**Unmanned tandem-rotor helicopter for firefighting**

**Who needs it**
- Fire services that must bring loads to fires beyond the road.
- A system integrator buys the aircraft and fits it to one fire service's site, so different mission kits must go on without changes to the structure.

**Flight**
- Payload 70 kg, bolted underneath, or slung and dropped on command.
- Take-off mass 250 kg at most.
- 45 minutes of hover at full load.
- Camera view from level to straight down.
- If drive power fails, it stays controllable to the ground.

**Size**
- Rotors turning: within 6.2 x 3.7 m.
- Blades off, for a closed trailer: within 3.0 x 1.65 x 1.8 m.
- Two people make it ready with hand tools in 20 minutes.

**Must fit**
- Mission kits bolt to four M8 points on 400 x 250 mm.
- Bearings and seals in catalogue sizes that general suppliers stock.

**Conditions**
- Air up to 40 °C, with smoke, ash, rain and spray.
- The skin may be 40 K warmer or colder than at assembly.
- A 2.5 g landing does no damage. A harder one may bend what touches the ground, but not the body's structure.
- A person beside it and the remote pilot can each stop the engine.

**Business**
- 30 aircraft a year.
- Factory cost up to €75,000 each; product tooling up to €50,000 in all.

**The maker**
- A small aircraft firm with a general machine shop, composites and plastics rooms, printing, welding, sheet metal and electronics assembly. Outside suppliers cast, forge, mould, cut gears, heat-treat and coat.

# The design

**What 250 kg in hover asks for**

Thrust is 250 × 9.81 = 2,450 N. Mission load and 15 kg of fuel leave 165 kg for the empty aircraft, which is the mass budget.

The trailer sets the mast spacing. The blade grips reach 0.19 m beyond each mast, so the masts can stand at most 2.6 m apart. Rotors that don't overlap would then be 2.6 m across and sweep 10.6 m². Ideal hover power is 2,450^1.5 / √(2 × 1.2 × 10.6) = 24 kW, or 40 kW at a figure of merit of 0.6. Overlapping 3.3 m rotors on masts 2.3 m apart cover 15.5 m² and need 33 kW. I take the overlap.

The price is timing. The rotors turn opposite ways, and the blades must never meet. When a front blade points aft, the rear pair stands 81° to it, and the blades stay over 0.5 m apart in plan. The two rotors therefore need a positive connection that no failure upstream can break.

**Petrol, and one engine**

Batteries for 45 minutes would hold 33 × 0.75 = 25 kWh, about 125 kg at 0.2 kWh/kg. A two-stroke at 0.45 kg/kWh burns 11 kg. I buy a water-cooled 600 cc twin that gives 43 kW at 6,300 rpm, with starter and generator. The 21 litre HDPE tank holds 15 kg.

**From 6,300 to 1,000 rpm**

The crankshaft lies 250 mm below the drive shafts. A gear pair across that distance at 2.1:1 would need wheels of 161 and 339 mm in an oil-tight case. A toothed belt on 30 and 63 teeth runs dry and weighs less. At 65 N m on a 38 mm pitch radius it pulls 1,700 N, on a 50 mm wide belt rated at 60 kW. Bevels of 17 and 51 teeth give the rest. Tip speed is 173 m/s.

- The large pulley passes 65 × 2.1 = 137 N m through two sprag freewheels rated 138 N m each. They sit before the drive splits, so a dead engine lets both rotors spin on, still timed.
- Each drive shaft carries 68 N m. Its flexible discs are rated at 120.
- Each mast carries 68.25 × 3 = 205 N m.

The masts and the belt stage's shafts are turned from 42CrMo4. Gear cases are turned from 6061 billet: at 60 a year, casting patterns would eat into the tooling budget.

**Holding 32 kN of blade**

A blade weighs an estimated 3.5 kg with its centre at 0.83 m, so it pulls 3.5 × 0.83 × 104.7² = 32 kN. With a separate hinge for each blade, each hinge and the hub would carry that. I run one steel spindle through the hub from grip to grip, so the two pulls cancel inside it. At its 17.7 mm thread undercut the pull alone makes 32,000 / 246 = 130 MPa. The 81206 thrust bearing in each grip has a static rating of 140 kN.

The spindle teeters on a 16 mm pin. Its two bushes, 52 mm apart, pass the 205 N m with 3.9 kN each, or 22 MPa.

Each blade hangs on one 16 mm shoulder screw in double shear, at 80 MPa. One screw per blade also serves the 20-minute set-up. These are steady stresses: the fatigue life of spindle, screws and spars is still to be worked out.

**Blades without moulds**

Moulded carbon blades would be lighter, but matched heated moulds don't fit in €50,000 beside the other tools. I rout two phenolic laminate halves from sheet and bond them on a 7075 spar that runs from the root bush to 150 mm short of the tip, with foam cores behind it. A brass bar in the nose brings the outer sections' centre of mass forward.

**Controls**

Three servos move each swashplate. A link load of about 500 N, an estimate, needs 500 × 0.025 = 12.5 N m. The servos give 10 N m continuously and 15 at peak, so they rely on that load coming in pulses. All six must be rated for at least 12.5 N m continuously, which adds weight, and the link load measured before they are chosen. A servo of 1.5 N m, 3 at peak, turns the throttle directly.

**Frame and landing gear**

Welded 6061 tube would lose much of its strength at every joint of the truss. I use S355 steel: longerons of 25 x 1.5 mm, webs mostly of 20 x 1.2. Sawn channels cross between the longerons, and most units bolt to them on one 250 mm spacing.

At 2.5 g each leg takes 2,450 × 2.5 / 4 = 1,530 N. Where the 40 x 2.5 mm leg leaves its socket, the lever is 379 mm and the stress 580 N m / 2,600 mm³ = 223 MPa, against a typical 276 and a guaranteed 240 for 6061-T6. The leg folds at about 970 N m. The steel socket inside it has a longer lever and then carries about 1,110 N m. With a 25 mm bore it would start to yield at 1,060; I bore it to 20 mm, so it yields only at about 1,300 and the leg folds first. The leg then carries 2,560 N, and presses the strut between the lower longerons with 2,560 × 485 / 57 = 21.8 kN. A 14 x 2 mm tube would buckle at about 15 kN; the struts are 18 x 2.5 mm and hold about 32. Legs and skids bolt on, so they can be changed.

**Shell**

Laid-up glass would be stiffer, but takes mould time and labour for eight large pieces. Formed and routed ASA sheet needs only simple raised tools, and one chin tool serves both ends. ASA grows about 80 µm/m K more than steel, so over 1.39 m and 40 K a panel moves 4.4 mm on the frame. If the sun warms the skin alone, it moves 5.1 mm. Its screws clamp bushes in slots that give 4.5 mm each way.

**Heat**

The radiator lies flat in the rear belly under a 305 mm fan. Air enters by the side and tail grilles and leaves downward. At 40 °C, 0.65 m³/s × 1.13 kg/m³ × 1.0 kJ/kg K × 60 K × 0.55 carries off 24 kW. The exhaust hangs on the left side. A bellows lets the engine shake, and a slotted lug lets the header grow.

**Load and camera**

Two rails under the belly spread the payload plate's load over four cross members. The release pin carries 687 N. With friction of 0.2 at the ring and at the cheeks it takes 275 N to draw, above the actuator's 250 N rating but within its 400 N peak, for half a second. The camera hangs below the nose on a bent stay and tilts from 10° up to 90° down.

**Cables and hoses**

A 28 V bus, fed by generator and battery, is fused by branch on one covered board in the nose. Power runs aft along the right lower longeron and most signals along the left. The stop button and the radio's stop contact both drop two relays in series, which cut ignition and fuel pump: a single one could weld shut and keep the engine running. The hull's button lies under blades turning 1.55 m up, so the helper carries a hand-held radio stop. The swashplate servos stay powered. A hose leads fuel overflow to the left front leg, clear of the muffler.

**Assembly and service**

The frame is welded first, then legs and skids go on. The belt cage is lowered in with its belt and shafts fitted. The engine follows from above and slides forward into its coupling sleeve. Exhaust, tank, radiator and avionics come next, then shafts, gearboxes and heads, and last the shell, payload mount and blades. A roof hatch opens on the fuel pump and filler clip; a side door opens on belt tensioner, air filter, plugs and coolant cap.

**Check against the brief**

- **Payload and take-off mass: missed.** The pieces add up to an estimated 190 kg, not 165. At 250 kg that leaves 60 kg for payload and fuel together. With both full it weighs 275 kg and hovers on about 38 of 43 kW, with little left for hot air. At least 25 kg must come out, plus what the stronger servos, hook actuator and legs add. Frame and shell would have to lose half their weight for that, so drive and rotor heads must give some too; until then a full tank leaves at most 45 kg of payload.
- **45 minutes' hover:** missed, since 70 kg of payload leaves no mass for fuel within 250 kg. To be tested once the aircraft is lighter. Even at 38 kW it needs 13 kg of the 15 kg of fuel.
- **Drop on command:** to be tested, since drawing the pin takes more than the actuator's continuous rating. If the load swings and pulls above 1.45 times its weight, it takes more than the peak too, so a stronger actuator is needed.
- **Rotors turning:** met, 5.61 x 3.31 m of 6.2 x 3.7.
- **Trailer:** met, 2.69 x 1.45 x 1.60 m of 3.0 x 1.65 x 1.8.
- **Set-up in 20 minutes:** to be tested.
- **Camera view, M8 pattern, catalogue sizes:** met. The tilt covers level to 90° down, the rails' holes stand 400 x 250 mm apart, and bearings and seals have standard sizes, such as 6205 and 30 x 42 x 7. A mission kit takes the payload plate's place on its four screws.
- **Control without drive power:** to be tested. Freewheels and battery provide for it.
- **Two stop commands:** to be tested. The pilot and the helper each have a radio stop, and either relay alone cuts the engine.
- **Heat, ash and spray:** to be tested. The engine's heat into the coolant must first be compared with the radiator's 24 kW.
- **40 K on the skin:** missed, 5.1 mm against 4.5 when the frame stays cool. The slots in mount cups and belly must be longer.
- **Landing:** missed until the legs are stronger and the longerons are worked out where they join, and to be tested by drops. At 275 kg the leg stress rises to 245 MPa, above the guaranteed 240, and higher still if one skid touches first. The legs need stronger tube, and sockets to match. In a harder landing the legs fold before their sockets, which belong to the frame, yield. But the sockets press on the struts through the longerons' 1.5 mm walls, with 14 kN at 2.5 g and 22 kN when a leg folds. Whether these walls dent, and how thick they must be there, is still to be worked out.
- **Cost and tooling:** not costed; both must be priced before release. Formed ASA, routed blades, billet cases and sawn channels serve them.

Two more hazards remain. With the front rotor 40 mm below the rear one, a front blade sagging on its stop would clear the roof by only about 12 mm at rest, and a gust could drive it into the shell. So both rotors stand at 1,550 mm, which leaves about 52 mm and makes the masts alike. A rear blade's stop lets it sink 1° further, 29 mm at the tip, over a roof about 9 mm lower, so it clears by only about 32 mm. How far a gust bends a stopped blade, front or rear, is still to be worked out, and so are both pylons' frequencies with this front mast and a lighter frame. For a front mast 40 mm shorter the pylons' natural frequencies are estimated at 22 and 27 Hz, between one and two per turn at full speed, so run-up passes through them near 660 and 810 rpm. The engine controller must hurry through, and a tied-down run must measure the shaking both ways.

The lighter build, the stronger servos, hook actuator and legs, the longer slots and whatever the longerons need at the legs aren't in the model that follows yet. I hold its release for these, for the fatigue sums, for the prices, for the test of the stops, for the stopped blades in a gust and for the tied-down run.

design.py (build123d, millimetres) builds the pieces and their assembly, and ends with product, the parts list, where each made piece names the folder of its shop programs. Part 1 of 5:

FILE: design.py
"""X16 unmanned tandem-rotor firefighting helicopter. The nose points to -x, the left side is -y."""

from collections import defaultdict
from functools import cache
from math import acos, asin, atan2, ceil, copysign, cos, degrees, floor, hypot, pi, radians, sin, sqrt, tan

from build123d import *


X, Y, Z = Vector(1, 0, 0), Vector(0, 1, 0), Vector(0, 0, 1)
BOTH = (-1, 1)
FRONT, REAR, LEFT, RIGHT = -1, 1, -1, 1
EDGE = 0.5  # lead-in chamfer of bores, seats and shaft ends
GLUE_GAP = 0.15
SHAFT_FIT, HOUSING_FIT = 0.01, 0.02  # interference of bearing seats: k5 on shafts, N7 in aluminium
PITCH = {3: 0.5, 4: 0.7, 5: 0.8, 6: 1.0, 8: 1.25, 10: 1.5, 12: 1.75}
FINE_PITCH = 1.5

# Main axes
MAST_X = 1150
HUB_Z = {FRONT: 1550, REAR: 1550}
ROTOR_RADIUS = 1650
SHAFT_Z = 1150
CRANK_Z = 900
FLAP = {FRONT: 5, REAR: 6}  # on its stop a front blade clears the roof by 90 mm when it cones in flight, and by 52 when it sags at rest; a rear one at rest by about 32
CYCLIC = 3.5  # the most by which the flight controller tilts a disc; a tandem pitches by differential collective

HALF_WIDTH, WAIST_Z, BELLY_Z, SIDE_TOP_Z = 300, 868, 690, 1190
SEAM_X, SEAM_GAP = 1135, 0.6
WALL, LOWER_WALL = 3, 2.8  # above and below the waist
LEAN, TUCK = 10.5, 26  # the flat side leans in; the waist's arc runs this far under
CAP_REACH, CAP_RAKE, TAIL_FLAT_Z = 190, 6.5, 1365
CAP_DRAFT = 3  # the caps taper from the seam to leave their tools
# Roof rows: x, then y and z of the shoulder, of the pylon's foot and of the crown
ROOF = [
    (-1110, 194, 1274, 132, 1310, 130, 1438),
    (-1050, 203, 1280, 132, 1308, 108, 1429),
    (-990, 212, 1287, 140, 1306, 84, 1390),
    (-900, 219, 1293, 160, 1310, 90, 1332),
    (-750, 222, 1298, 170, 1312, 110, 1318),
    (200, 222, 1298, 170, 1312, 110, 1318),
    (550, 222, 1312, 170, 1326, 110, 1330),
    (800, 220, 1320, 168, 1342, 100, 1350),
    (900, 216, 1316, 154, 1350, 78, 1372),
    (980, 211, 1310, 140, 1358, 72, 1424),
    (1050, 207, 1303, 142, 1371, 96, 1465),
    (1110, 205, 1300, 146, 1378, 120, 1478),
]
MAST_HOLE_D = 177
WINDOWS = {FRONT: (-930, -565, 750, 1145), REAR: (515, 915, 750, 1160)}  # x0, x1, z0, z1
WINDOW_R = 45
EXHAUST_PORT = (-505, 8, 755, 912)
TAIL_WINDOW = [(150, 965), (132, 1180), (94, 1345)]  # half width, z
TAIL_WINDOW_R = 22
GRILLE_T, GRILLE_LAP, MESH_PITCH, MESH_EYE = 0.8, 10, 21, 16
CUP_X, CUP_Z, CUP_D = (-985, -405, 405, 985), 1160, 34
SHELL_PLAY, SLIDE_BUSH_D, SLIDE_BUSH_H = 4.5, 10, 8.2
HATCH_X, HATCH_Y, HATCH_SCREW_U, HATCH_LIFT = (-740, -270), 105, 0.8, 0.25
HATCH_CORNERS = [(108, -4, 900), (184, -13.7, 120), (205, -23.2, 0)]  # y, z under the crown, radius
DOOR_X, DOOR_Z, DOOR_H = (-112, 482), 1035, 208  # on the right side
COVER_T, COVER_LAP, COVER_R = 0.8, 22, 24  # of hatch and door
TONGUE_X = (-90, 330, 660)
SEAM_SCREW_RUN, LUG_T = 13, 6
SEAM_SCREW_U = {FRONT: (0.345, 0.77), REAR: (0.345, 0.765)}  # places along the upper half section
CHIN_SCREW_U = 0.13
LIGHT_U, LIGHT_V, LIGHT_SPIGOT_D = 0.145, 0.79, 12
FILLER_AT, FILLER_D = (-195, -55), 44
GNSS_AT, GNSS_D = {LEFT: (195, -125), RIGHT: (-195, 125)}, 50
STOP_BUTTON_AT, MASTER_SWITCH_AT, STOP_BUTTON_D = (-490, 1000), (-490, 1055), 22  # x and z on the right side
LEG_SLOT_D, LEG_SLOT_Z = 51, 703

FRAME_Y, LOWER_Z, UPPER_Z = 215, 745, 1086
LONGERON_D, LONGERON_WALL = 25, 1.5
UPPER_LENGTH, LOWER_LENGTH = 2452, 2340
WEB_D, WEB_WALL, VENT_D = 20, 1.2, 3
BAY, NODE_GAP = 345, 25
BRACE_X = (735, 1000)
END_DIAGONAL_X, PYLON_STAY_X = (730, 1170), 695  # they meet both ends of a deck: with a front mast 40 mm shorter the pylons' modes are estimated at 22 and 27 Hz, between one and two a turn
END_POST_X, END_POST_D = 1140, 16
CHANNEL, CHANNEL_WALL, DECK_BEARER_H = 20, 2, 50
BOLT_Y = 125  # every unit bolts to the cross members on this half spacing
CLINCH_HOLE = {6: 8.7, 8: 10.5}
DECK_X, HANGER_X = (1040, 1213), 700
TRAY_X, TANK_X, ENGINE_X = (-1085, -765), (-430, -250), (315, 575)
REGULATOR_X, RADIATOR_X, BOTTLE_TAB_X = 630, (772, 1112), (840, 880)
RAIL_X, CAMERA_X = (-550, -195, 205, 550), -880
BELLY_POST_D, BELLY_BUSH_D, BELLY_BUSH_H = 22, 15, 3
TAB_T, TAB_W = 4, 30

# Landing gear
LEG_X, SKID_Y = 690, 700
LEG_D, LEG_WALL = 40, 2.5
SLEEVE_D, SLEEVE_WALL, SLEEVE_LENGTH, SLEEVE_BOLT = 45, 2.4, 130, 42
SKID_Z = SLEEVE_D / 2
SPLAY = atan2(SKID_Y - FRAME_Y, LOWER_Z - SKID_Z)
LEG_RUN = hypot(SKID_Y - FRAME_Y, LOWER_Z - SKID_Z)
SOCKET_D, SOCKET_BORE, SOCKET_LENGTH = 36, 20, 190
LEG_RING_AT, LEG_RING_W, LEG_BOLT_AT = 94, 10, 150  # along the leg from the longeron
SPREADER_Z = 688
STRUT_D, STRUT_WALL = 18, 2.5
SKID_END_X, SKID_END_CUT = 925, 55
TIP_STRAIGHT, TIP_R, TIP_ANGLE, TIP_END = 135, 120, 50, 62
WHEEL_SOCKET_D, WHEEL_SOCKET_WALL, WHEEL_SOCKET_LENGTH = 25, 3, 52
WHEEL_LUG_X, WHEEL_LUG_T, WHEEL_LUG_RISE = -47, 6, 50
DRAIN_D, DRAIN_WALL, DRAIN_TOP_X, DRAIN_RUN = 30, 2.5, -340, (5, 700)
DRAIN_RIB, DRAIN_CUFF = 12, 90

# Gearbox; heights count from the apex of the bevel pair
BEVEL_MODULE, PINION_TEETH, CROWN_TEETH, BEVEL_FACE = 3, 17, 51, 24
CASE_D, CASE_BORE, CASE_TOP, CASE_FLOOR, CASE_FOOT, CASE_FLAT = 196, 164, 48, -36, -46, 90
CASE_BOSS_D = 74
LID_TOP, TOWER_D, TOWER_TOP = 55, 74, 98
LID_SCREWS = [(90, side * a) for side in BOTH for a in (27, 80, 147)]  # radius, angle
FOOT_SCREWS = [(89, a) for a in (25, 145, 215, 335)]
FOOT_DOWELS = [(89, 90), (89, 270)]
GUIDE_SCREWS = [(29, 45 + 90 * k) for k in range(4)]
CARTRIDGE_SCREWS = [(38, a) for a in (60, 120, 240, 300)]
CARTRIDGE_D, CARTRIDGE_T = 60, 9
CARTRIDGE_GROOVE = (56.9, 85, 87.8)  # root and sides of the groove; its 2 mm cord is squeezed 22%
LOWER_BEARING_Z, UPPER_BEARING_Z, CROWN_FACE_Z = -68, 56, 20
PINION_NOSE, PINION_BACK, PINION_BEARINGS, PINION_HUB = 54, 80, (84, 125), 140
DECK_T = 8
SHIM_T = 0.5  # nominal; shims are picked in steps of 0.05 for bearing preload, tooth contact and backlash
FIN_GROOVES, FIN_GROOVE_W, FIN_ROOT_R, FIN_CUTTER_D, FIN_ARC = range(-19, 24, 6), 3, 87, 80, (28, 138)  # with its deck a case has 0.35 m2 in the fan's draught, for 300 W
OIL_LEVEL, SIGHT_FLAT, SIGHT_D = -16, 96.5, 16  # 0.4 litres of SAE 75W-90, filled at the breather
TONE_HOLES, TONE_HOLE_D = 6, 10
MAST_D, MAST_SEAT_D, MAST_NUT_H = 30, 35, 9
KEYS = {"crown": (10, 8, 32, 5), "hub": (6, 6, 32, 3.5), "pulley": (8, 7, 45, 4), "sprag": (8, 5, 62, 3.1), "freewheel": (6, 6, 50, 2), "crank": (8, 7, 28, 4)}  # DIN 6885: width, height, length of the seat, its depth
AZIMUTH = {FRONT: 360 / CROWN_TEETH * 24, REAR: 180 - 360 / CROWN_TEETH * 38}  # the rotors are timed in whole crown teeth

# Controls
SERVO_ANGLES, FORK_ANGLE = (15, 135, 255), 95
SERVO_R, SERVO_Z, SERVO_ARM = 55, 94, 25
SERVO_DIP = 6.5  # the arms hang this far at flat pitch, and stand level at half collective
SERVO_DROOP = degrees(asin(SERVO_DIP / SERVO_ARM))
SERVO_FACE, BRACKET_T, BRACKET_FOOT = 24, 5, 35
SERVO_SCREWS = [(r, z) for r in (-11, 11) for z in (-24, 24)]
BRACKET_SCREWS = [(-9, -2), (9, -2)]
FORK_R, FORK_T, FORK_W, FORK_SLOT, FORK_SLOT_DEPTH, FORK_SCREWS = 88, 3, 28, 12.2, 70, (52, 68)
LID_PORTS = {"sensor": (66, 225), "breather": (66, 345)}
SWASH_DROP, SWASH_TILT = 150, 10  # tilt beyond CYCLIC only cancels the flap-back from speed and wind
COLLECTIVE = (-6, 16)  # from flat pitch: -5 to 14 degrees at the blades; hover at full load takes 10
STAR_DROP, STAR_R = 20, SERVO_R + SERVO_ARM
BALL_W, ROD_END_LENGTH = 14, 30
SLIDER_W, GUIDE_PIN_DEPTH = 35, 16
GUIDE_BORE, GUIDE_GROOVE = 32, 34  # the bore leaves the mast room to bend; the groove takes a snap ring WR 35

# Rotor head; x along the span, y along the teeter pin
HORN_R = 65
HUB_D, HUB_W, HUB_TOP, HUB_HALF, HUB_STEM, HUB_BOTTOM, MAST_TOP = 68, 63, 30, 34, 44, -76, -27
HUB_BORE, HUB_BOLTS = 40, (-42, -64)
TEETER_PIN_D, TEETER_BUSH_D = 16, 18
TEETER_CLIP_Y = HUB_W / 2 + 1.1
DAMPER_D, DAMPER_X, SPINDLE_NECK = 48, (16, 28), 30
SPINDLE_THREAD, SPINDLE_PIN_X, SPINDLE_END = 20, 114, 119
GRIP_BEARINGS, THRUST_X, THRUST_W, THRUST_COLLAR_T = (43, 66), 88, 16, 6
GRIP_SLEEVE_X, GRIP_THREAD, GRIP_THREAD_END, GRIP_BORE = (39, 86), 56, 58, 53
GRIP_D, GRIP_BULB_R, GRIP_START, GRIP_FORK_X, GRIP_END, GRIP_PAD, JAW = 64, 37, 44, 127, 193, 30, 28
HORN_T, HORN_SCREWS, HORN_FOOT, HORN_HEEL_X = 14, (68, 79), 10, 100
KNEE = (72, -92)
SCISSOR_LENGTH = hypot(KNEE[0], KNEE[1] - HUB_BOLTS[1])

BLADE_BOLT_X, BLADE_BOLT_D, ROOT_T, ROOT_R, BUSH_D = 165, 16, 30, 31, 22
CHORD, THICKNESS_RATIO = 125, 0.13
ROOT_END_X, TAPER_END_X, TIP_START_X, TIP_CHORD = 196, 390, 1520, 16
NOSE_LAND, TAIL_LAND = 1.3, 0.6
SPAR_T, SPAR_LUG_R, SPAR_TAPER_X, SPAR_TIP_Y = 12, 27, (280, 380), (-1, 11)
BLADE_PIN_AT, BLADE_PIN_D, BOND = (1075, -3), 4, 0.1
CORE_X, CORES = (400, 1500), [((-57, -31), 8), ((-75, -57), 4)]  # edges and thickness of the middle and the trailing core
MAIN_CORE_X = 560
NOSE_BAR_X, NOSE_BAR_W, NOSE_BAR = (500, 1496), 12, 8
NOSE_BAR_Y = SPAR_TIP_Y[1] + BOND + NOSE_BAR_W / 2

# Belt stage and shafts
BELT_PITCH, BELT_W, BELT_T, SMALL_TEETH, LARGE_TEETH, PULLEY_W = 8, 50, 2.4, 30, 63, 52  # 8M profile
GROOVE_R, GROOVE_DEPTH, GROOVE_FLANK, GROOVE_TIP_R, PITCH_LINE = 2.63, 3.6, 7, 1, 0.686  # ISO 13050 H8M, 28 to 89 teeth
CAGE_INNER, CAGE_OUTER, CAGE_SEAT = 43, 61, 52 - HOUSING_FIT
CAGE_BEARERS = [(FRONT, LOWER_Z), (FRONT, UPPER_Z), (REAR, LOWER_Z)]
IDLER_D, IDLER_Y, IDLER_Z, IDLER_TRAVEL, TENSION_BOLT = 78, 53, 1000, 12, 35  # the 896 belt is taut here; the slot takes up 5 mm of its length either way
CAGE_RELIEFS, CAGE_RELIEF = ((772, 856), (940, 976), (1024, 1064)), 8
HUB_START, HUB_LENGTH, FLANGE_D, FLANGE_T, YOKE_W, COUPLING_R, DISC_T = 58, 40, 88, 8, 37, 33, 16
DRIVE_D, DRIVE_WALL, DRIVE_COLLAR, DRIVE_BOLTS = 35, 1.5, 12, (26, 44)
DRIVE_GROUND_D = DRIVE_D - 0.05  # the hanger bearing slides along it, and is bonded in place
DRIVE_FROM = HUB_START + HUB_LENGTH + DISC_T
DRIVE_TO = MAST_X - PINION_HUB - HUB_LENGTH - DISC_T
COUPLING_SLEEVE_D, COUPLING_SPAN = 36, 64  # between the two flex discs that let the engine move on its mounts
ENGINE_AT = X * (COUPLING_SPAN + DISC_T)

# Exhaust and fuel
MUFFLER_D, MUFFLER_WALL, MUFFLER_X, MUFFLER_Y, MUFFLER_Z, DOME_H = 84, 1, (-450, -220), -272, 815, 26
HEADER_D, HEADER_WALL, HEADER_R = 38, 1.5, 80
HEADER_PATH = [(215, -172, 950), (110, -172, 950), (-5, -250, 882), (-112, MUFFLER_Y, MUFFLER_Z), (-205, MUFFLER_Y, MUFFLER_Z)]
EXHAUST_FACE, EXHAUST_BOLT, EXHAUST_GASKET_T, EXHAUST_FLANGE_T = Vector(220, *HEADER_PATH[0][1:]), 36, 1.5, 8  # on the engine
BELLOWS_LENGTH, BELLOWS_CUFF, HEADER_LUG_X, HEADER_LUG_T = 110, 25, 165, 6
MUFFLER_TAB_Z, MUFFLER_LUG_T = 885, 3
OUTLET_X, OUTLET_DIP, OUTLET_RUN = -422, 25, (35, 54)  # the gas leaves outward and down, clear of the shell
HEAT_MAT_X, HEAT_MAT_T = (-550, 200), 1
TANK_SIZE, TANK_MID_X, TANK_R, TANK_WALL, TANK_NECK = (412, 206, 270), -320, 24, 3, 30  # 21 litres
PUMP_X, PUMP_D = -340, 50
STRAP_W, STRAP_T = 24, 1.5
SHIELD_T, SHIELD_Y, SHIELD_H, SHIELD_X = 0.8, -190, 190, (-510, -130)

RADIATOR_CORE, RADIATOR_Z, RADIATOR_EAR_Y, FAN_D = (314, 348, 56), 699, 170, 305
RADIATOR_MID_X, RADIATOR_STUB, FAN_TOP = sum(RADIATOR_X) / 2, (-130, 187, 81), 140
AIR_OUTLET, AIR_OUTLET_R, RADIATOR_SEAL_T = (290, 324), 20, 9
EXPANSION_TANK = (350, 52, CRANK_Z + 192)  # on the cylinder head: its cap is the highest point of the circuit
BOTTLE_AT = Vector(906, -161, 945)

# Avionics
TRAY_T, ISOLATOR_H, ENGINE_MOUNT_H = 3, 20, 30
TRAY_UNITS = {  # centre, and the spacing of the four screws
    "Battery": ((-1020, 0), (60, 150)),
    "Flight controller": ((-905, -62), (80, 60)),
    "Radio": ((-905, 62), (80, 60)),
    "Power board": ((-795, 0), (70, 160)),
}
BOARD_SIZE, BOARD_T, BOARD_LIFT = (80, 170), 2.0, 10
BOARD_PLUGS = {
    "battery": (-26, 58), "generator": (-26, 30), "stop button": (-27, -52), "stop channel": (-27, -69),
    "front pylon": (21, 72), "rear pylon": (21, 55), "fan": (21, 38), "payload": (21, 21), "radio": (21, 4), "controller": (21, -13), "engine": (21, -64),
}
BOARD_SOCKETS = {plug: 18 if plug in ("battery", "generator") else 12 for plug in BOARD_PLUGS}  # shank of the socket over each plug
BOARD_COVER, BOARD_COVER_WALL, BOARD_GASKET_T = (92, 182, 58), 3, 2
BOARD_COVER_SCREWS = [(x, y) for x in (-24, 24) for y in (-99, 99)]
PYLON_BOX_AT, PYLON_BOX_SCREWS = (-25, 119), (-64, 64)
PYLON_SOCKETS = [(x, y) for y in (-8, 8) for x in (-42, -14, 14, 42)]
SOCKET_H = 14
CABLE_SADDLES = [*((x, RIGHT) for x in (*TANK_X, ENGINE_X[0])), *((x, LEFT) for x in ENGINE_X)]

# Payload mount and camera
PAYLOAD_KG = 70
RAIL_W, RAIL_H = 25, 12
PAYLOAD_MID_X, PAYLOAD_BOLT_X, PAYLOAD_T = -35, 200, 6
HOOK_X, HOOK_SCREWS, SWAY_X = -118, (-50, 50), (-214, 142)
HOOK_PIN_D, HOOK_PIN_X, HOOK_PIN_Z, HOOK_STROKE = 8, (-30, 18), -47, 28
CAMERA_Z, CAMERA_PLATE_T, SADDLE_Z = 345, 4, 412
STAY_D, STAY_WALL, STAY_R, STAY_Y, STAY_KNEE_Z, STAY_FOOT_Y = 20, 2, 60, 148, 490, 78
CAMERA_SCREWS = [(x, y) for x in (-22, 22) for y in (-35, 35)]
CONTROL_BOX_SCREWS, CONTROL_BOX_SOCKETS = (-102, 52), (-65, -45, -25, -5, 15)


# ---------------------------------------------------------------- features

ON_BASE = (Align.CENTER, Align.CENTER, Align.MIN)


def spot(at, z=Z, x=None):
    """The place at a point, with its z (and x) along the given ways."""
    return Location(Plane(origin=at, x_dir=x, z_dir=z))


def polar(radius, angle, z=0):
    return Vector(radius * cos(radians(angle)), radius * sin(radians(angle)), z)


def half_section(profile, edge=EDGE):
    """The sketch that is revolved about z, from corners (diameter, z). Square outside corners get a chamfer; a third number sets its size."""
    corners = [Vector(p[0] / 2, p[1]) for p in profile]
    turn = copysign(1, sum(a.cross(b).Z for a, b in zip(corners, corners[1:] + corners[:1])))
    points = []
    for k, here in enumerate(corners):
        back, on = corners[k - 1] - here, corners[(k + 1) % len(corners)] - here
        square = abs(back.dot(on)) < 1e-6 and on.cross(back).Z * turn > 0 and here.X > 0
        size = profile[k][2] if len(profile[k]) > 2 else edge * (square and min(back.length, on.length) >= 2.8 * edge)
        points += [here + back.normalized() * size, here + on.normalized() * size] if size else [here]
    with BuildSketch(Plane.XZ) as section:
        with BuildLine():
            Polyline(*points, close=True)
        make_face()
    return section.sketch


def rod(start, way, d, length, mode=Mode.ADD):
    with Locations(spot(start, way)):
        Cylinder(d / 2, length, align=ON_BASE, mode=mode)


def block(xs, ys, zs, corner=0, mode=Mode.ADD):
    """A block between limits, with its upright corners rounded."""
    with BuildSketch(Plane.XY.offset(zs[0])) as plan:
        with Locations((sum(xs) / 2, sum(ys) / 2)):
            Rectangle(xs[1] - xs[0], ys[1] - ys[0])
        if corner:
            fillet(plan.vertices(), corner)
    extrude(plan.sketch, zs[1] - zs[0], mode=mode)


def drill(mouths, way, d, depth, blind=False):
    """Holes from their mouths along a way; a blind one ends in the drill's point."""
    point = d / 2 / tan(radians(59)) * blind
    with BuildPart(mode=Mode.PRIVATE) as bit:
        revolve(half_section([(0, 0), (d, 0), (d, depth), (0, depth + point)], 0), Axis.Z)
    add([spot(mouth, way) * bit.part for mouth in mouths], mode=Mode.SUBTRACT)


def cross_drill(centres, way, d, length=120):
    drill([Vector(c) - Vector(way) * length / 2 for c in centres], way, d, length)


def tap(mouths, way, size, depth):
    """Blind tapped holes, drilled three pitches deeper than the thread."""
    drill(mouths, way, size, depth)
    drill(mouths, way, round(size - PITCH[size], 1), depth + 3 * PITCH[size], blind=True)


def key_seat(kind, shaft_d, z, side=1):
    """The seat of a parallel key on the +x or -x side of a shaft along z."""
    width, _, length, depth = KEYS[kind]
    with BuildSketch(Plane((side * (shaft_d / 2 - depth), 0, z), x_dir=Z, z_dir=X * side)) as seat:
        SlotOverall(length, width)
    extrude(seat.sketch, depth + 1, mode=Mode.SUBTRACT)


def keyway_reach(kind, bore):
    _, height, _, depth = KEYS[kind]
    return bore / 2 + height - depth + 0.3


def keyway(kind, bore, side=1):
    width = KEYS[kind][0]
    block(sorted((0, side * keyway_reach(kind, bore))), (-width / 2, width / 2), (-200, 200), mode=Mode.SUBTRACT)


def hexagon(across_flats, z0, z1, mode=Mode.ADD):
    with BuildSketch(Plane.XY.offset(z0)) as plan:
        RegularPolygon(across_flats / 2, 6, major_radius=False)
    extrude(plan.sketch, z1 - z0, mode=mode)


def turned(profile, edge=EDGE):
    with BuildPart() as piece:
        revolve(half_section(profile, edge), Axis.Z)
    return piece.part


def ring(bore, d, z0, z1, edge=0):
    return turned([(bore, z0), (d, z0), (d, z1), (bore, z1)], edge)


def bent_tube(points, radius, d, wall):
    with BuildPart() as tube:
        with BuildLine() as path:
            points = [Vector(p) for p in points]
            here = points[0]
            for before, corner, after in zip(points, points[1:], points[2:]):
                way_in, way_out = (corner - before).normalized(), (after - corner).normalized()
                leg = radius * tan(radians(way_in.get_angle(way_out)) / 2)
                Line(here, corner - way_in * leg)
                here = corner + way_out * leg
                TangentArc(corner - way_in * leg, here, tangent=way_in)
            Line(here, points[-1])
        with BuildSketch(Plane(points[0], z_dir=points[1] - points[0])):
            Circle(d / 2)
            Circle(d / 2 - wall, mode=Mode.SUBTRACT)
        sweep(path=path.wire())
    return tube.part


def folded(midline, radii, thickness, plane):
    """The section of a bent strip, from its middle line and the inside radius at each bend."""
    with BuildSketch(plane) as section:
        with BuildLine():
            points = [Vector(p) for p in midline]
            ways = [(b - a).normalized() for a, b in zip(points, points[1:])]
            ends = []
            for face in BOTH:
                shifts = [Z.cross(way) * face * thickness / 2 for way in ways]
                here = points[0] + shifts[0]
                for k, radius in enumerate(radii):
                    leg = (radius + thickness / 2) * tan(radians(ways[k].get_angle(ways[k + 1])) / 2)
                    start = points[k + 1] - ways[k] * leg + shifts[k]
                    Line(here, start)
                    here = points[k + 1] + ways[k + 1] * leg + shifts[k + 1]
                    TangentArc(start, here, tangent=ways[k])
                Line(here, points[-1] + shifts[-1])
                ends.append((points[0] + shifts[0], points[-1] + shifts[-1]))
            for one, other in zip(*ends):
                Line(one, other)
        make_face()
    return section.sketch


# ---------------------------------------------------------------- skin


def ease(t):
    t = min(max(t, 0), 1)
    return t * t * (3 - 2 * t)


def spline_at(net, t):
    """The point at t (0 to 1) of the cubic curve that a control polygon draws."""
    net = [[2 * a - b for a, b in zip(net[0], net[1])], *net, [2 * a - b for a, b in zip(net[-1], net[-2])]]
    run = t * (len(net) - 3)
    k = min(max(floor(run), 0), len(net) - 4)
    f = run - k
    weights = ((1 - f) ** 3, 3 * f**3 - 6 * f * f + 4, -3 * f**3 + 3 * f * f + 3 * f + 1, f**3)
    return [sum(w * p[i] for w, p in zip(weights, net[k : k + 4])) / 6 for i in (0, 1)]


@cache
def roof_row(x):
    """The roof's row at x, on curves through the given rows that never overshoot them."""
    x = min(max(x, ROOF[0][0]), ROOF[-1][0])
    k = max(i for i in range(len(ROOF) - 1) if ROOF[i][0] <= x)
    step = ROOF[k + 1][0] - ROOF[k][0]
    t = (x - ROOF[k][0]) / step
    row = []
    for c in range(1, 7):
        rates = [0, *((b[c] - a[c]) / (b[0] - a[0]) for a, b in zip(ROOF, ROOF[1:])), 0]
        start, end = [2 * p * q / (p + q) if p * q > 0 else 0 for p, q in (rates[k : k + 2], rates[k + 1 : k + 3])]
        row.append(ROOF[k][c] + (ROOF[k + 1][c] - ROOF[k][c]) * ease(t) + step * t * (1 - t) * ((1 - t) * start - t * end))
    return row


def side_y(z):
    """Half width of the side wall: an arc about the waist, then a leaning flat."""
    rise, knee = z - WAIST_Z, HALF_WIDTH * sin(radians(LEAN))
    if rise < knee:
        return sqrt(HALF_WIDTH**2 - rise**2)
    return HALF_WIDTH * cos(radians(LEAN)) - (rise - knee) * tan(radians(LEAN))


def upper_section(x, u):
    """y and z from the waist (u = 0) to the crown (u = 1)."""
    if u < 0.5:
        z = WAIST_Z + 2 * u * (SIDE_TOP_Z - WAIST_Z)
        return side_y(z), z
    row = roof_row(x)
    wall = [(side_y(z), z) for z in (SIDE_TOP_Z, SIDE_TOP_Z + (SIDE_TOP_Z - WAIST_Z) / 6)]
    return spline_at([*wall, row[0:2], row[2:4], row[4:6], (row[4] / 2, row[5] + 3), (0, row[5] + 5)], 2 * u - 1)


BILGE_R = (WAIST_Z - BELLY_Z - HALF_WIDTH * sin(radians(TUCK))) / (1 - sin(radians(TUCK)))
LOWER_RUNS = (HALF_WIDTH * radians(TUCK), BILGE_R * radians(90 - TUCK), (HALF_WIDTH - BILGE_R) * cos(radians(TUCK)))


def lower_section(x, u):
    """y and z from the waist (u = 0) to the keel (u = 1): the waist's arc, the bilge's arc, the flat bottom."""
    waist, bilge, bottom = LOWER_RUNS
    run = u * sum(LOWER_RUNS)
    if run < waist:
        return HALF_WIDTH * cos(run / HALF_WIDTH), WAIST_Z - HALF_WIDTH * sin(run / HALF_WIDTH)
    if run < waist + bilge:
        angle = radians(TUCK) + (run - waist) / BILGE_R
        return bottom + BILGE_R * cos(angle), BELLY_Z + BILGE_R * (1 - sin(angle))
    return sum(LOWER_RUNS) - run, BELLY_Z


def flank(section, side):
    """The skin of one side between the seams, by x and u."""

    def point(x, u):
        y, z = section(x, u)
        return Vector(x, side * y, z)

    return point


def cap_reach(z):
    """How far nose and tail stand beyond the seam, above the waist."""
    rise = z - WAIST_Z
    return CAP_REACH - tan(radians(CAP_RAKE)) * (rise - 40 if rise > 80 else rise * rise / 160)


def end_cap(section, end):
    """The skin of nose or tail, by v (-1 at the left seam, 1 at the right) and u. The tail is flat where its grille lies."""

    def point(v, u):
        y, z = section(end * SEAM_X, u)
        if z < WAIST_Z:
            reach = CAP_REACH * y / HALF_WIDTH * (1 - 0.4 * ((WAIST_Z - z) / (WAIST_Z - BELLY_Z)) ** 2)
        else:
            reach = (cap_reach(z) ** -20 + (1.15 * y) ** -20) ** -0.05  # the raked end blends into the round pylon
        flat = ease((z - WAIST_Z) / 85) * (1 - ease((z - TAIL_FLAT_Z) / 100)) * (end == REAR)
        taper = [(run, 1 - run * reach / y * tan(radians(CAP_DRAFT))) for run in (0, 0.15, 0.34)]
        plan = [*taper, (0.7, 0.86), (0.95 + 0.05 * flat, 0.63 + 0.08 * flat), (1, 0.4 + 0.15 * flat), (1, 0.2 + 0.08 * flat), (1, 0)]
        out, across = spline_at(plan, 1 - abs(v))
        return Vector(end * (SEAM_X + SEAM_GAP + reach * out), copysign(y * across, v), z)

    return point


def outward(skin, a, u):
    normal = (skin(a + 1e-4, u) - skin(a - 1e-4, u)).normalized().cross((skin(a, u + 1e-4) - skin(a, u - 1e-4)).normalized()).normalized()
    here = skin(a, u)
    inside = Vector(min(max(here.X, -SEAM_X), SEAM_X), 0, 1000)
    return normal * copysign(1, normal.dot(here - inside))


def under(skin, a, u, depth):
    return skin(a, u) - outward(skin, a, u) * depth


def spread(first, last, steps):
    return [first + (last - first) * k / steps for k in range(steps + 1)]


def curve(points, knots=None):
    return Edge.make_spline(points, parameters=knots or list(range(len(points))))


def shell_wall(skin, stations, us, wall=WALL):
    """The wall under a stretch of the skin, lofted through its sections."""
    outer, inner = (Shell.make_loft([Wire(curve([under(skin, a, u, depth) for u in us], us)) for a in stations]).face() for depth in (0, wall))
    rims = [Face.make_surface_from_curves(one, other) for one, other in zip(outer.edges(), inner.edges())]
    return Solid(Shell([outer, inner, *rims]))


def wall_spot(x, z, side):
    """A place on the flat of the side wall, z outward."""
    return spot((x, side * side_y(z), z), (0, side * cos(radians(LEAN)), sin(radians(LEAN))), X)


def seam_spot(section, end, side, u):
    """Where a cap's screw sits, z outward and x toward the cap."""
    skin = flank(section, side)
    normal = outward(skin, end * SEAM_X, u)
    return spot(skin(end * (SEAM_X + SEAM_GAP), u), normal, X * end) * Rot(0, CAP_DRAFT * abs(normal.Y), 0) * Pos(SEAM_SCREW_RUN, 0, 0)


def roof_spot(x, u, side):
    """A place on the roof, z outward."""
    skin = flank(upper_section, side)
    normal = outward(skin, x, u)
    return spot(skin(x, u), normal, Y.cross(normal))


def hatch_screws():
    return [roof_spot(x, HATCH_SCREW_U, side) for side in BOTH for x in spread(HATCH_X[0] + COVER_LAP, HATCH_X[1] - COVER_LAP, 2)]


def door_spot():
    return wall_spot(sum(DOOR_X) / 2, DOOR_Z, RIGHT)


DOOR_SCREWS = [(k * (DOOR_X[1] - DOOR_X[0] - 2 * COVER_R) / 2, side * (DOOR_H - COVER_LAP) / 2) for k in (-1, 0, 1) for side in BOTH]


def light_spot(end, side):
    skin, v = end_cap(upper_section, end), side * LIGHT_V
    normal = outward(skin, v, LIGHT_U)
    return spot(skin(v, LIGHT_U), normal, normal.cross(Z) * side)


def leg_spot(end, side):
    """z runs down a leg from the longeron's axis; x points aft."""
    return spot((end * LEG_X, side * FRAME_Y, LOWER_Z), (0, side * sin(SPLAY), -cos(SPLAY)), X)


def drain_ends():
    """The overflow pipe runs from the belly to the inboard side of the left front leg."""
    top, foot = [(leg_spot(FRONT, LEFT) * Pos(x, -(LEG_D + DRAIN_D) / 2, run)).position for x, run in zip((DRAIN_TOP_X + LEG_X, 0), DRAIN_RUN)]
    return top, foot


def way_of(place, local=Z):
    return (place * Pos(local)).position - place.position


def pierce(places, d):
    for place in places:
        cross_drill([place.position], way_of(place), d, 30)


def exhaust_port(inset=0):
    x0, x1, z0, z1 = EXHAUST_PORT
    with BuildSketch(Plane.XZ) as port:
        with Locations(((x0 + x1) / 2, (z0 + z1) / 2)):
            SlotOverall(x1 - x0 - 2 * inset, z1 - z0 - 2 * inset)
    return port.sketch


def side_openings(side):
    with BuildSketch(Plane.XZ) as openings:
        for x0, x1, z0, z1 in WINDOWS.values():
            with Locations(((x0 + x1) / 2, (z0 + z1) / 2)):
                RectangleRounded(x1 - x0, z1 - z0, WINDOW_R)
        if side == LEFT:
            add(Plane.XZ.to_local_coords(exhaust_port()))
        else:
            with Locations((sum(DOOR_X) / 2, DOOR_Z)):
                RectangleRounded(DOOR_X[1] - DOOR_X[0] - 2 * COVER_LAP, DOOR_H - 2 * COVER_LAP - 4, COVER_R)
    return openings.sketch


def hatch_opening():
    with BuildSketch(Plane.XY.offset(1300)) as opening:
        with Locations((sum(HATCH_X) / 2, 0)):
            RectangleRounded(HATCH_X[1] - HATCH_X[0] - 2 * COVER_LAP, 2 * HATCH_Y, COVER_R)
    return opening.sketch


def air_outlet(lap=0):
    with BuildSketch(Plane.XY.offset(BELLY_Z + LOWER_WALL)) as outlet:
        with Locations((RADIATOR_MID_X, 0)):
            RectangleRounded(AIR_OUTLET[0] + 2 * lap, AIR_OUTLET[1] + 2 * lap, AIR_OUTLET_R + lap)
    return outlet.sketch


def belly_slots(side):
    """The belly is fixed at one screw, and slides at the others."""
    with BuildSketch(Plane.XY.offset(BELLY_Z)) as slots:
        for x in BELLY_SCREWS_X:
            with Locations((x, side * BOLT_Y)):
                if x == RAIL_X[1]:
                    Circle(BELLY_BUSH_D / 2 + 0.3)
                else:
                    SlotCenterToCenter(2 * SHELL_PLAY, BELLY_BUSH_D + 0.6)
    return slots.sketch


def tail_plane():
    """The flat of the tail, from the sill of its window: z outward, y up."""
    sill, rake = TAIL_WINDOW[0][1], radians(CAP_RAKE)
    return Plane((SEAM_X + SEAM_GAP + cap_reach(sill), 0, sill), x_dir=Y, z_dir=(cos(rake), 0, sin(rake)))


def tail_window(lap=0):
    edge = [(y, (z - TAIL_WINDOW[0][1]) / cos(radians(CAP_RAKE))) for y, z in TAIL_WINDOW]
    with BuildSketch() as window:
        Polygon(*edge, *[(-y, h) for y, h in edge[::-1]], align=None)
        fillet(window.vertices(), TAIL_WINDOW_R)
        if lap:
            offset(amount=lap)
    return window.sketch


# ---------------------------------------------------------------- shell

PANEL_STATIONS = sorted(end * x for end in BOTH for x in (100, 300, 480, 620, 720, 790, 850, *spread(890, 1070, 6), *spread(1090, SEAM_X, 4)))
CAP_STATIONS, CAP_LEVELS = spread(-1, 1, 42), [*spread(0, 0.5, 18), *spread(0.5, 11 / 12, 30)[1:]]
BELLY_SCREWS_X = (CAMERA_X, *RAIL_X, RADIATOR_X[1])
CROWN_Z, FILLER_HOLE_D = ROOF[4][6] + 5, FILLER_D + 22


def side_panel(side):
    with BuildPart() as panel:
        add(shell_wall(lambda u, x: flank(upper_section, side)(x, u), spread(0, 0.999, 36), PANEL_STATIONS))
        extrude(side_openings(side), 400, dir=Y * side, mode=Mode.SUBTRACT)
        drill([(end * MAST_X, 0, 1500) for end in BOTH], -Z, MAST_HOLE_D, 130)
        drill([(*GNSS_AT[side], 1350)], -Z, GNSS_D + 0.4, 70)
        pierce([wall_spot(x, CUP_Z, side) for x in CUP_X], CUP_D + 0.4)
        extrude(hatch_opening(), 40, mode=Mode.SUBTRACT)
        pierce([place for place in hatch_screws() if place.position.Y * side > 0], 5.5)
        if side == LEFT:
            drill([(*FILLER_AT, 1350)], -Z, FILLER_HOLE_D, 70)
        else:
            pierce([door_spot() * Pos(at) for at in DOOR_SCREWS], 5.5)
            pierce([wall_spot(*at, side) for at in (STOP_BUTTON_AT, MASTER_SWITCH_AT)], STOP_BUTTON_D + 0.4)
    return panel.part


def make_left_panel():
    return side_panel(LEFT)


def make_right_panel():
    return side_panel(RIGHT)


def belly(side):
    waist, bilge, _ = (run / sum(LOWER_RUNS) for run in LOWER_RUNS)
    us = (0.001, waist / 2, waist, waist + bilge / 2, waist + bilge, 0.999)
    faces = [[tuple(under(flank(lower_section, side), 0, u, depth))[1:] for u in us] for depth in (0, LOWER_WALL)]
    with BuildPart() as half:
        with BuildSketch(Plane.YZ):
            with BuildLine():
                for points in faces:
                    ThreePointArc(*points[0:3])
                    ThreePointArc(*points[2:5])
                    Line(*points[4:6])
                for k in (0, -1):
                    Line(faces[0][k], faces[1][k])
            make_face()
        extrude(amount=SEAM_X, both=True)
        for opening in (belly_slots(side), air_outlet()):
            extrude(opening, 5, both=True, mode=Mode.SUBTRACT)
        extrude(side_openings(side), 400, dir=Y * side, mode=Mode.SUBTRACT)
        cross_drill([(end * LEG_X, 0, LEG_SLOT_Z) for end in BOTH], Y, LEG_SLOT_D, 2 * HALF_WIDTH)
        if side == LEFT:
            top, foot = drain_ends()
            drill([top], foot - top, DRAIN_D + 0.4, 80)
    return half.part


def make_left_belly():
    return belly(LEFT)


def make_right_belly():
    return belly(RIGHT)


def upper_cap(end):
    with BuildPart() as cap:
        add(shell_wall(end_cap(upper_section, end), CAP_STATIONS, CAP_LEVELS))
        drill([(end * MAST_X, 0, 1500)], -Z, MAST_HOLE_D, 130)
        pierce([seam_spot(upper_section, end, side, u) for side in BOTH for u in SEAM_SCREW_U[end]], 5.5)
        pierce([light_spot(end, side) for side in BOTH], LIGHT_SPIGOT_D + 0.4)
        if end == REAR:
            extrude(tail_plane() * tail_window(), 12, dir=X, both=True, mode=Mode.SUBTRACT)
    return cap.part


def make_nose_cap():
    return upper_cap(FRONT)


def make_tail_cap():
    return upper_cap(REAR)


def make_chin():
    """The lower cap, alike at both ends."""
    with BuildPart() as chin:
        add(shell_wall(end_cap(lower_section, REAR), CAP_STATIONS, spread(0.001, 0.94, 30), LOWER_WALL))
        cross_drill([(SEAM_X, 0, BELLY_Z)], Z, 60, 20)  # drain
        pierce([seam_spot(lower_section, REAR, side, CHIN_SCREW_U) for side in BOTH], 5.5)
    return chin.part


def mesh_eyes(width, height):
    """Centres of the diamond eyes in a field that stands on the origin."""
    half = MESH_PITCH / 2
    columns, rows = floor((width - MESH_EYE) / MESH_PITCH), floor((height - MESH_EYE) / half)
    return [(i * half, (height - rows * half) / 2 + j * half) for j in range(rows + 1) for i in range(-columns, columns + 1) if (i + j) % 2]


GRILLE_R = HALF_WIDTH - WALL - GLUE_GAP - GRILLE_T / 2


def grille_blank(end):
    """A side grille laid flat: its width, the length of its rolled foot, its whole height, and its eyes."""
    x0, x1, z0, z1 = WINDOWS[end]
    rolled = GRILLE_R * (asin((WAIST_Z - z0) / GRILLE_R) + radians(LEAN)) + GRILLE_LAP
    height = rolled + (z1 - WAIST_Z - GRILLE_R * sin(radians(LEAN))) / cos(radians(LEAN)) + GRILLE_LAP
    return x1 - x0 + 2 * GRILLE_LAP, rolled, height, [(x, run + GRILLE_LAP) for x, run in mesh_eyes(x1 - x0, height - 2 * GRILLE_LAP)]


def side_grille(end):
    """Flat for y above 0, rolled up toward +z below it."""
    width, rolled, height, eyes = grille_blank(end)

    def along(x, run):
        angle = max(rolled - run, 0) / GRILLE_R
        return spot((x, max(run - rolled, 0) - GRILLE_R * sin(angle), GRILLE_T / 2 + GRILLE_R * (1 - cos(angle))), (0, sin(angle), cos(angle)), X)

    with BuildPart() as grille:
        with BuildSketch(Plane.YZ):
            with BuildLine():
                ends = []
                for face in (0, GRILLE_T):
                    foot = (along(0, 0) * Pos(0, 0, face - GRILLE_T / 2)).position
                    Line((height - rolled, face), (0, face))
                    TangentArc((0, face), (foot.Y, foot.Z), tangent=(-1, 0))
                    ends.append(((height - rolled, face), (foot.Y, foot.Z)))
                for one, other in zip(*ends):
                    Line(one, other)
            make_face()
        extrude(amount=width / 2, both=True)
        eye = Box(MESH_EYE / sqrt(2), MESH_EYE / sqrt(2), 3, rotation=(0, 0, 45), mode=Mode.PRIVATE)
        add([along(x, run) * eye for x, run in eyes], clean=False, mode=Mode.SUBTRACT)
    return grille.part


def make_front_grille():
    return side_grille(FRONT)


def make_rear_grille():
    return side_grille(REAR)


def make_tail_grille():
    field = tail_window(-MESH_EYE / 2 + 1).face()
    size = tail_window().bounding_box().size
    eyes = [Wire.make_polygon([Vector(eye) + polar(MESH_EYE / 2, 90 * k) for k in range(4)]) for eye in mesh_eyes(size.X, size.Y) if field.is_inside(eye)]
    with BuildPart() as grille:
        extrude(Face(tail_window(7).face().outer_wire(), eyes), GRILLE_T, dir=Z, clean=False)
    return grille.part


TAB_REACH = (CUP_Z - UPPER_Z) * cos(radians(LEAN)) - (side_y(CUP_Z) - FRAME_Y) * sin(radians(LEAN))
CUP_DEPTH = (side_y(CUP_Z) - FRAME_Y) * cos(radians(LEAN)) + (CUP_Z - UPPER_Z) * sin(radians(LEAN)) - TAB_T / 2
MOUNT_CUP = [(0, -CUP_DEPTH), (CUP_D, -CUP_DEPTH), (CUP_D, GLUE_GAP), (40, GLUE_GAP), (40, 2), (30, 2), (30, 6 - CUP_DEPTH), (0, 6 - CUP_DEPTH)]


def make_mount_cup():
    """Bonded into a side panel; its slotted floor is held on a tab of the frame."""
    with BuildPart() as cup:
        revolve(half_section(MOUNT_CUP), Axis.Z)
        with BuildSketch(Plane.XY.offset(-CUP_DEPTH)):
            SlotCenterToCenter(2 * SHELL_PLAY, SLIDE_BUSH_D + 0.4)
        extrude(amount=6, mode=Mode.SUBTRACT)
    return cup.part


def make_slide_bush():
    neck = SLIDE_BUSH_H - 2
    return turned([(6.4, 0), (SLIDE_BUSH_D, 0), (SLIDE_BUSH_D, neck), (20, neck), (20, SLIDE_BUSH_H), (6.4, SLIDE_BUSH_H)], 0.3)


def hatch_line():
    """The middle line of the roof hatch, and the inside radius of its bends."""
    corners = [*((-y, z, r) for y, z, r in HATCH_CORNERS[::-1]), (0, 0, 100), *HATCH_CORNERS]
    return [(y, CROWN_Z + 0.1 + COVER_T / 2 + z) for y, z, _ in corners], [r for _, _, r in corners[1:-1]]


def make_roof_hatch():
    """Opens on the fuel pump, the filler's clip and the front shaft bearing; shut, it ties the two panels together."""
    with BuildPart() as hatch:
        extrude(folded(*hatch_line(), COVER_T, Plane.YZ.offset(HATCH_X[0])), HATCH_X[1] - HATCH_X[0], dir=X)
        pierce(hatch_screws(), 6.6)
    return hatch.part


def make_service_door():
    """Opens on the belt tensioner, the air filter, the plugs and the coolant cap"""
    with BuildPart() as door:
        with BuildSketch():
            RectangleRounded(DOOR_X[1] - DOOR_X[0], DOOR_H, COVER_R)
            with Locations(*DOOR_SCREWS):
                Circle(3.3, mode=Mode.SUBTRACT)
        extrude(amount=COVER_T)
    return door.part


def make_seam_tongue():
    """Bonded under one panel's edge at the roof seam, it laps the other panel; they lie in opposed pairs"""
    with BuildPart() as tongue:
        with BuildSketch():
            Polygon((-25, -5), (25, -5), (25, -1), (0, 0), (-25, -1), align=None)
        extrude(amount=5, both=True)
    return tongue.part


def make_seam_lug():
    """Bonded behind a panel's edge; it takes the cap's M5 screw"""
    with BuildPart() as lug:
        with BuildSketch():
            Polygon((-38, -LUG_T), (8, -LUG_T), (8, 0), (-SEAM_SCREW_RUN, 0), (-38, (SEAM_SCREW_RUN - 38) * tan(radians(CAP_DRAFT))), align=None)
        extrude(amount=5, both=True)
        cross_drill([(0, 0, 0)], Y, 5)
    return lug.part


# ---------------------------------------------------------------- frame


def make_upper_longeron():
    return ring(LONGERON_D - 2 * LONGERON_WALL, LONGERON_D, -UPPER_LENGTH / 2, UPPER_LENGTH / 2)


def make_lower_longeron():
    return ring(LONGERON_D - 2 * LONGERON_WALL, LONGERON_D, -LOWER_LENGTH / 2, LOWER_LENGTH / 2)


WEBS = {  # run along the longerons, and the span between them
    "post": (0, UPPER_Z - LOWER_Z),
    "diagonal": (BAY - 2 * NODE_GAP, UPPER_Z - LOWER_Z),
    "end diagonal": (END_DIAGONAL_X[1] - END_DIAGONAL_X[0], UPPER_Z - LOWER_Z),
    "brace": (BRACE_X[1] - BRACE_X[0], 2 * FRAME_Y),
}


def web_tube(run, span):
    """A tube along z, coped at both ends to two parallel longerons."""
    length = hypot(run, span)
    with BuildPart() as tube:
        add(ring(WEB_D - 2 * WEB_WALL, WEB_D, 0, length))
        cross_drill([(0, 0, 0), (0, 0, length)], Vector(span, 0, run) / length, LONGERON_D)
        drill([(0, WEB_D / 2, length / 2)], -Y, VENT_D, 4)
    return tube.part


def make_post():
    return web_tube(*WEBS["post"])


def make_diagonal():
    return web_tube(*WEBS["diagonal"])


def make_end_diagonal():
    return web_tube(*WEBS["end diagonal"])


END_SLOPE = Vector(WEBS["end diagonal"][0], 0, WEBS["end diagonal"][1]).normalized()
END_POST_H = (END_POST_X - END_DIAGONAL_X[0]) * END_SLOPE.Z / END_SLOPE.X


def make_end_post():
    """Hangs the end of a lower longeron from the end diagonal."""
    with BuildPart() as tube:
        add(ring(END_POST_D - 2 * WEB_WALL, END_POST_D, 0, END_POST_H))
        cross_drill([(0, 0, 0)], X, LONGERON_D)
        cross_drill([Z * END_POST_H], END_SLOPE, WEB_D)
        drill([(0, END_POST_D / 2, END_POST_H / 2)], -Y, VENT_D, 4)
    return tube.part


def make_top_brace():
    return web_tube(*WEBS["brace"])


def channel(hole_d, cope_way, depth=CHANNEL, holes=(BOLT_Y,)):
    """A channel along x between the longerons, with its back at the bottom."""
    half = CHANNEL / 2
    with BuildPart() as member:
        block((-FRAME_Y, FRAME_Y), (-half, half), (-half, depth - half))
        block((-FRAME_Y, FRAME_Y), (CHANNEL_WALL - half, half - CHANNEL_WALL), (CHANNEL_WALL - half, depth - half), mode=Mode.SUBTRACT)
        cross_drill([(side * FRAME_Y, 0, 0) for side in BOTH], cope_way, LONGERON_D)
        cross_drill([(side * x, 0, 0) for side in BOTH for x in holes], Z, hole_d)
    return member.part


def make_cross_member():
    return channel(CLINCH_HOLE[8], Y)


def make_deck_bearer():
    return channel(CLINCH_HOLE[8], Y, DECK_BEARER_H)


def make_radiator_bearer():
    return channel(CLINCH_HOLE[8], Y, holes=(BOLT_Y, RADIATOR_EAR_Y))


def make_cage_bearer():
    return channel(8.5, Z)


def tab(tube_d):
    """Stands edge-on along a tube that lies on the y axis."""
    with BuildPart() as plate:
        with BuildSketch(Plane.XY.offset(-TAB_T / 2)) as outline:
            with Locations((tube_d / 2, 0)):
                Rectangle(TAB_REACH + 13 - tube_d / 2, TAB_W, align=(Align.MIN, Align.CENTER))
            fillet(outline.vertices().group_by(Axis.X)[-1], 10)
        extrude(amount=TAB_T)
        cross_drill([(TAB_REACH, 0, 0)], Z, CLINCH_HOLE[6])
    return plate.part


def make_shell_tab():
    return tab(LONGERON_D)


def make_muffler_tab():
    return tab(WEB_D)


def make_belly_post():
    return ring(10, BELLY_POST_D, 0, LOWER_Z - CHANNEL / 2 - BELLY_Z - BELLY_BUSH_H)


def make_belly_bush():
    """Takes a screw's preload through the belly, metal on metal."""
    return ring(8.4, BELLY_BUSH_D, 0, BELLY_BUSH_H)


def make_gearbox_deck():
    """Carries a gearbox on two cross members; the mast stands on the origin."""
    near, far = (x - MAST_X for x in DECK_X)
    with BuildPart() as deck:
        with BuildSketch() as outline:
            edge = [(100, 62), (far + 16, BOLT_Y + 16), (near - 16, BOLT_Y + 16)]
            Polygon(*edge, *[(x, -y) for x, y in edge[::-1]], align=None)
            fillet(outline.vertices(), 12)
            Circle(CASE_BOSS_D / 2 + 0.5, mode=Mode.SUBTRACT)
            with Locations(*[(x, side * BOLT_Y) for x in (near, far) for side in BOTH], *[polar(*p) for p in FOOT_SCREWS]):
                Circle(4.5, mode=Mode.SUBTRACT)
        extrude(amount=DECK_T)
        cross_drill([polar(*p) for p in FOOT_DOWELS], Z, 6.1)
        cross_drill([(PYLON_BOX_AT[0] + x, side * PYLON_BOX_AT[1], 0) for x in PYLON_BOX_SCREWS for side in BOTH], Z, 4)
    return deck.part


# ---------------------------------------------------------------- landing gear

SOCKET_SPIGOT = LEG_D - 2 * LEG_WALL - 0.3
LEG_SOCKET = [(SOCKET_BORE, 0), (SOCKET_D, 0), (SOCKET_D, LEG_RING_AT), (SOCKET_SPIGOT, LEG_RING_AT), (SOCKET_SPIGOT, SOCKET_LENGTH), (SOCKET_BORE, SOCKET_LENGTH)]
SPREADER_HALF = FRAME_Y + (LOWER_Z - SPREADER_Z) * tan(SPLAY)

def make_leg_socket():
    with BuildPart() as socket:
        revolve(half_section(LEG_SOCKET), Axis.Z)
        cross_drill([(0, 0, 0)], X, LONGERON_D)
        cross_drill([(0, 0, LEG_BOLT_AT)], X, 6.4)
    return socket.part


def make_leg_strut():
    """Takes the inward thrust of a pair of legs, between the lower longerons."""
    with BuildPart() as tube:
        add(ring(STRUT_D - 2 * STRUT_WALL, STRUT_D, -FRAME_Y, FRAME_Y))
        cross_drill([(0, 0, side * FRAME_Y) for side in BOTH], X, LONGERON_D)
        for side in BOTH:
            drill([(0, 0, side * FRAME_Y)], (0, cos(SPLAY), side * sin(SPLAY)), SOCKET_D, 40)  # room for the end of the leg socket
        drill([(0, STRUT_D / 2, 0)], -Y, VENT_D, 4)
    return tube.part


def make_spreader():
    """Ties a pair of leg sockets together under the belly."""
    with BuildPart() as tube:
        add(ring(LONGERON_D - 2 * LONGERON_WALL, LONGERON_D, -SPREADER_HALF, SPREADER_HALF))
        for side in BOTH:
            cross_drill([(0, 0, side * SPREADER_HALF)], (cos(SPLAY), 0, side * sin(SPLAY)), SOCKET_D)
        drill([(-LONGERON_D / 2, 0, 0)], X, VENT_D, 4)
    return tube.part


def make_leg_ring():
    return ring(LEG_D - 2 * LEG_WALL, LEG_D + 1, LEG_RING_AT, LEG_RING_AT + LEG_RING_W, EDGE)


def make_leg():
    with BuildPart() as leg:
        add(ring(LEG_D - 2 * LEG_WALL, LEG_D, LEG_RING_AT + LEG_RING_W, LEG_RUN))
        cross_drill([(0, 0, LEG_RUN)], X, SLEEVE_D)
        cross_drill([(0, 0, LEG_BOLT_AT)], X, 6.4)
    return leg.part


def make_skid_sleeve():
    with BuildPart() as sleeve:
        add(ring(SLEEVE_D - 2 * SLEEVE_WALL, SLEEVE_D, -SLEEVE_LENGTH / 2, SLEEVE_LENGTH / 2))
        cross_drill([(0, 0, end * SLEEVE_BOLT) for end in BOTH], Y, 6.4)
    return sleeve.part


def make_skid():
    """Runs aft along z from the middle of the front sleeve; x is up."""
    length, cut = SKID_END_X + LEG_X, radians(SKID_END_CUT)
    with BuildPart() as skid:
        add(ring(LEG_D - 2 * LEG_WALL, LEG_D, 0.5, length + LEG_D))
        split(bisect_by=Plane((0, 0, length), z_dir=(-sin(cut), 0, cos(cut))), keep=Keep.BOTTOM)
        cross_drill([(0, 0, z) for z in (SLEEVE_BOLT, 2 * LEG_X - SLEEVE_BOLT, 2 * LEG_X + SLEEVE_BOLT)], Y, 6.4)
    return skid.part


TIP_LEG = TIP_R * tan(radians(TIP_ANGLE / 2))
TIP_PATH = [Vector(0, 0, 0), -X * (TIP_STRAIGHT + TIP_LEG), -X * (TIP_STRAIGHT + TIP_LEG) + Vector(-cos(radians(TIP_ANGLE)), 0, sin(radians(TIP_ANGLE))) * (TIP_LEG + TIP_END)]


def make_skid_tip():
    with BuildPart() as tip:
        add(bent_tube(TIP_PATH, TIP_R, LEG_D, LEG_WALL))
        cross_drill([(-SLEEVE_BOLT, 0, 0)], Y, 6.4)
    return tip.part


def make_wheel_lug():
    with BuildPart() as lug:
        with BuildSketch():
            Polygon((-14, SLEEVE_D / 2), (14, SLEEVE_D / 2), (9, WHEEL_LUG_RISE - 4), (-9, WHEEL_LUG_RISE - 4), align=None)
            with Locations((0, WHEEL_LUG_RISE)):
                Circle(WHEEL_SOCKET_D / 2, mode=Mode.SUBTRACT)
        extrude(amount=WHEEL_LUG_T)
    return lug.part


def make_wheel_socket():
    """Takes the axle of a ground-handling wheel."""
    return ring(WHEEL_SOCKET_D - 2 * WHEEL_SOCKET_WALL, WHEEL_SOCKET_D, -WHEEL_SOCKET_LENGTH / 2, WHEEL_SOCKET_LENGTH / 2)


def make_drain_pipe():
    """A ribbed hose with plain cuffs; it leads the tank's overflow clear of the muffler."""
    top, foot = drain_ends()
    length, bore, root = round((foot - top).length) + 20, DRAIN_D - 2 * DRAIN_WALL, DRAIN_D - 3
    ribs = [corner for z in range(DRAIN_CUFF, length - DRAIN_CUFF, DRAIN_RIB) for corner in ((DRAIN_D, z), (root, z + 2), (DRAIN_D, z + 4))]
    return turned([(bore, 0), (DRAIN_D, 0), *ribs, (DRAIN_D, length), (bore, length)], 0)


# ---------------------------------------------------------------- gearbox

GEAR_CASE = [
    (0, -82), (CASE_BOSS_D, -82), (CASE_BOSS_D, CASE_FOOT), (CASE_D, CASE_FOOT), (CASE_D, CASE_TOP), (CASE_BORE, CASE_TOP, 1),
    (CASE_BORE, CASE_FLOOR), (62 - HOUSING_FIT, CASE_FLOOR), (62 - HOUSING_FIT, LOWER_BEARING_Z), (54, LOWER_BEARING_Z), (54, -72), (0, -72),
]


def cartridge_mouths():
    return [Vector(-CASE_FLAT, p.Y, p.X) for p in (polar(*s) for s in CARTRIDGE_SCREWS)]


def make_gear_case():
    with BuildPart() as case:
        revolve(half_section(GEAR_CASE), Axis.Z)
        block((-CASE_D, -CASE_FLAT), (-60, 60), (-60, 60), mode=Mode.SUBTRACT)
        drill([(-CASE_FLAT, 0, 0)], X, CARTRIDGE_D, 20)
        chamfer([e for e in case.edges().filter_by(GeomType.CIRCLE) if abs(e.arc_center.X + CASE_FLAT) < 0.01], EDGE)
        tap(cartridge_mouths(), X, 6, 9)
        tap([polar(*p, CASE_TOP) for p in LID_SCREWS], -Z, 6, 15)
        tap([polar(*p, CASE_FOOT) for p in FOOT_SCREWS], Z, 8, 19)
        drill([polar(*p, CASE_FOOT) for p in FOOT_DOWELS], Z, 6, 10, blind=True)
        drill([(0, 0, -82)], Z, 10, 12)  # drain plug
        block((SIGHT_FLAT, CASE_D), (-60, 60), (-60, 60), mode=Mode.SUBTRACT)
        drill([(SIGHT_FLAT, 0, OIL_LEVEL)], -X, SIGHT_D, 20)
        with BuildSketch(*[Plane.XY.offset(z) for z in FIN_GROOVES]):
            for side in BOTH:
                SlotArc(Edge.make_three_point_arc(*[polar(FIN_ROOT_R + FIN_CUTTER_D / 2, side * angle) for angle in spread(*FIN_ARC, 2)]), FIN_CUTTER_D)
        extrude(amount=FIN_GROOVE_W, dir=Z, mode=Mode.SUBTRACT)
    return case.part


def bracket_mouths(angle):
    return [(Rot(0, 0, angle) * Pos(SERVO_R + r, t, LID_TOP)).position for r, t in BRACKET_SCREWS]


LID_SPIGOT = CASE_BORE - 0.06
GEAR_LID = [
    (62 - HOUSING_FIT, 40), (LID_SPIGOT, 40), (LID_SPIGOT, 42.2, 0), (160.9, 42.2), (160.9, 45), (LID_SPIGOT, 45, 0), (LID_SPIGOT, CASE_TOP), (CASE_D, CASE_TOP),
    (CASE_D, LID_TOP), (TOWER_D, LID_TOP), (TOWER_D, TOWER_TOP), (42, TOWER_TOP), (42, 87), (36, 87), (36, 81), (55, 81), (55, UPPER_BEARING_Z + 14), (62 - HOUSING_FIT, UPPER_BEARING_Z + 14),
]
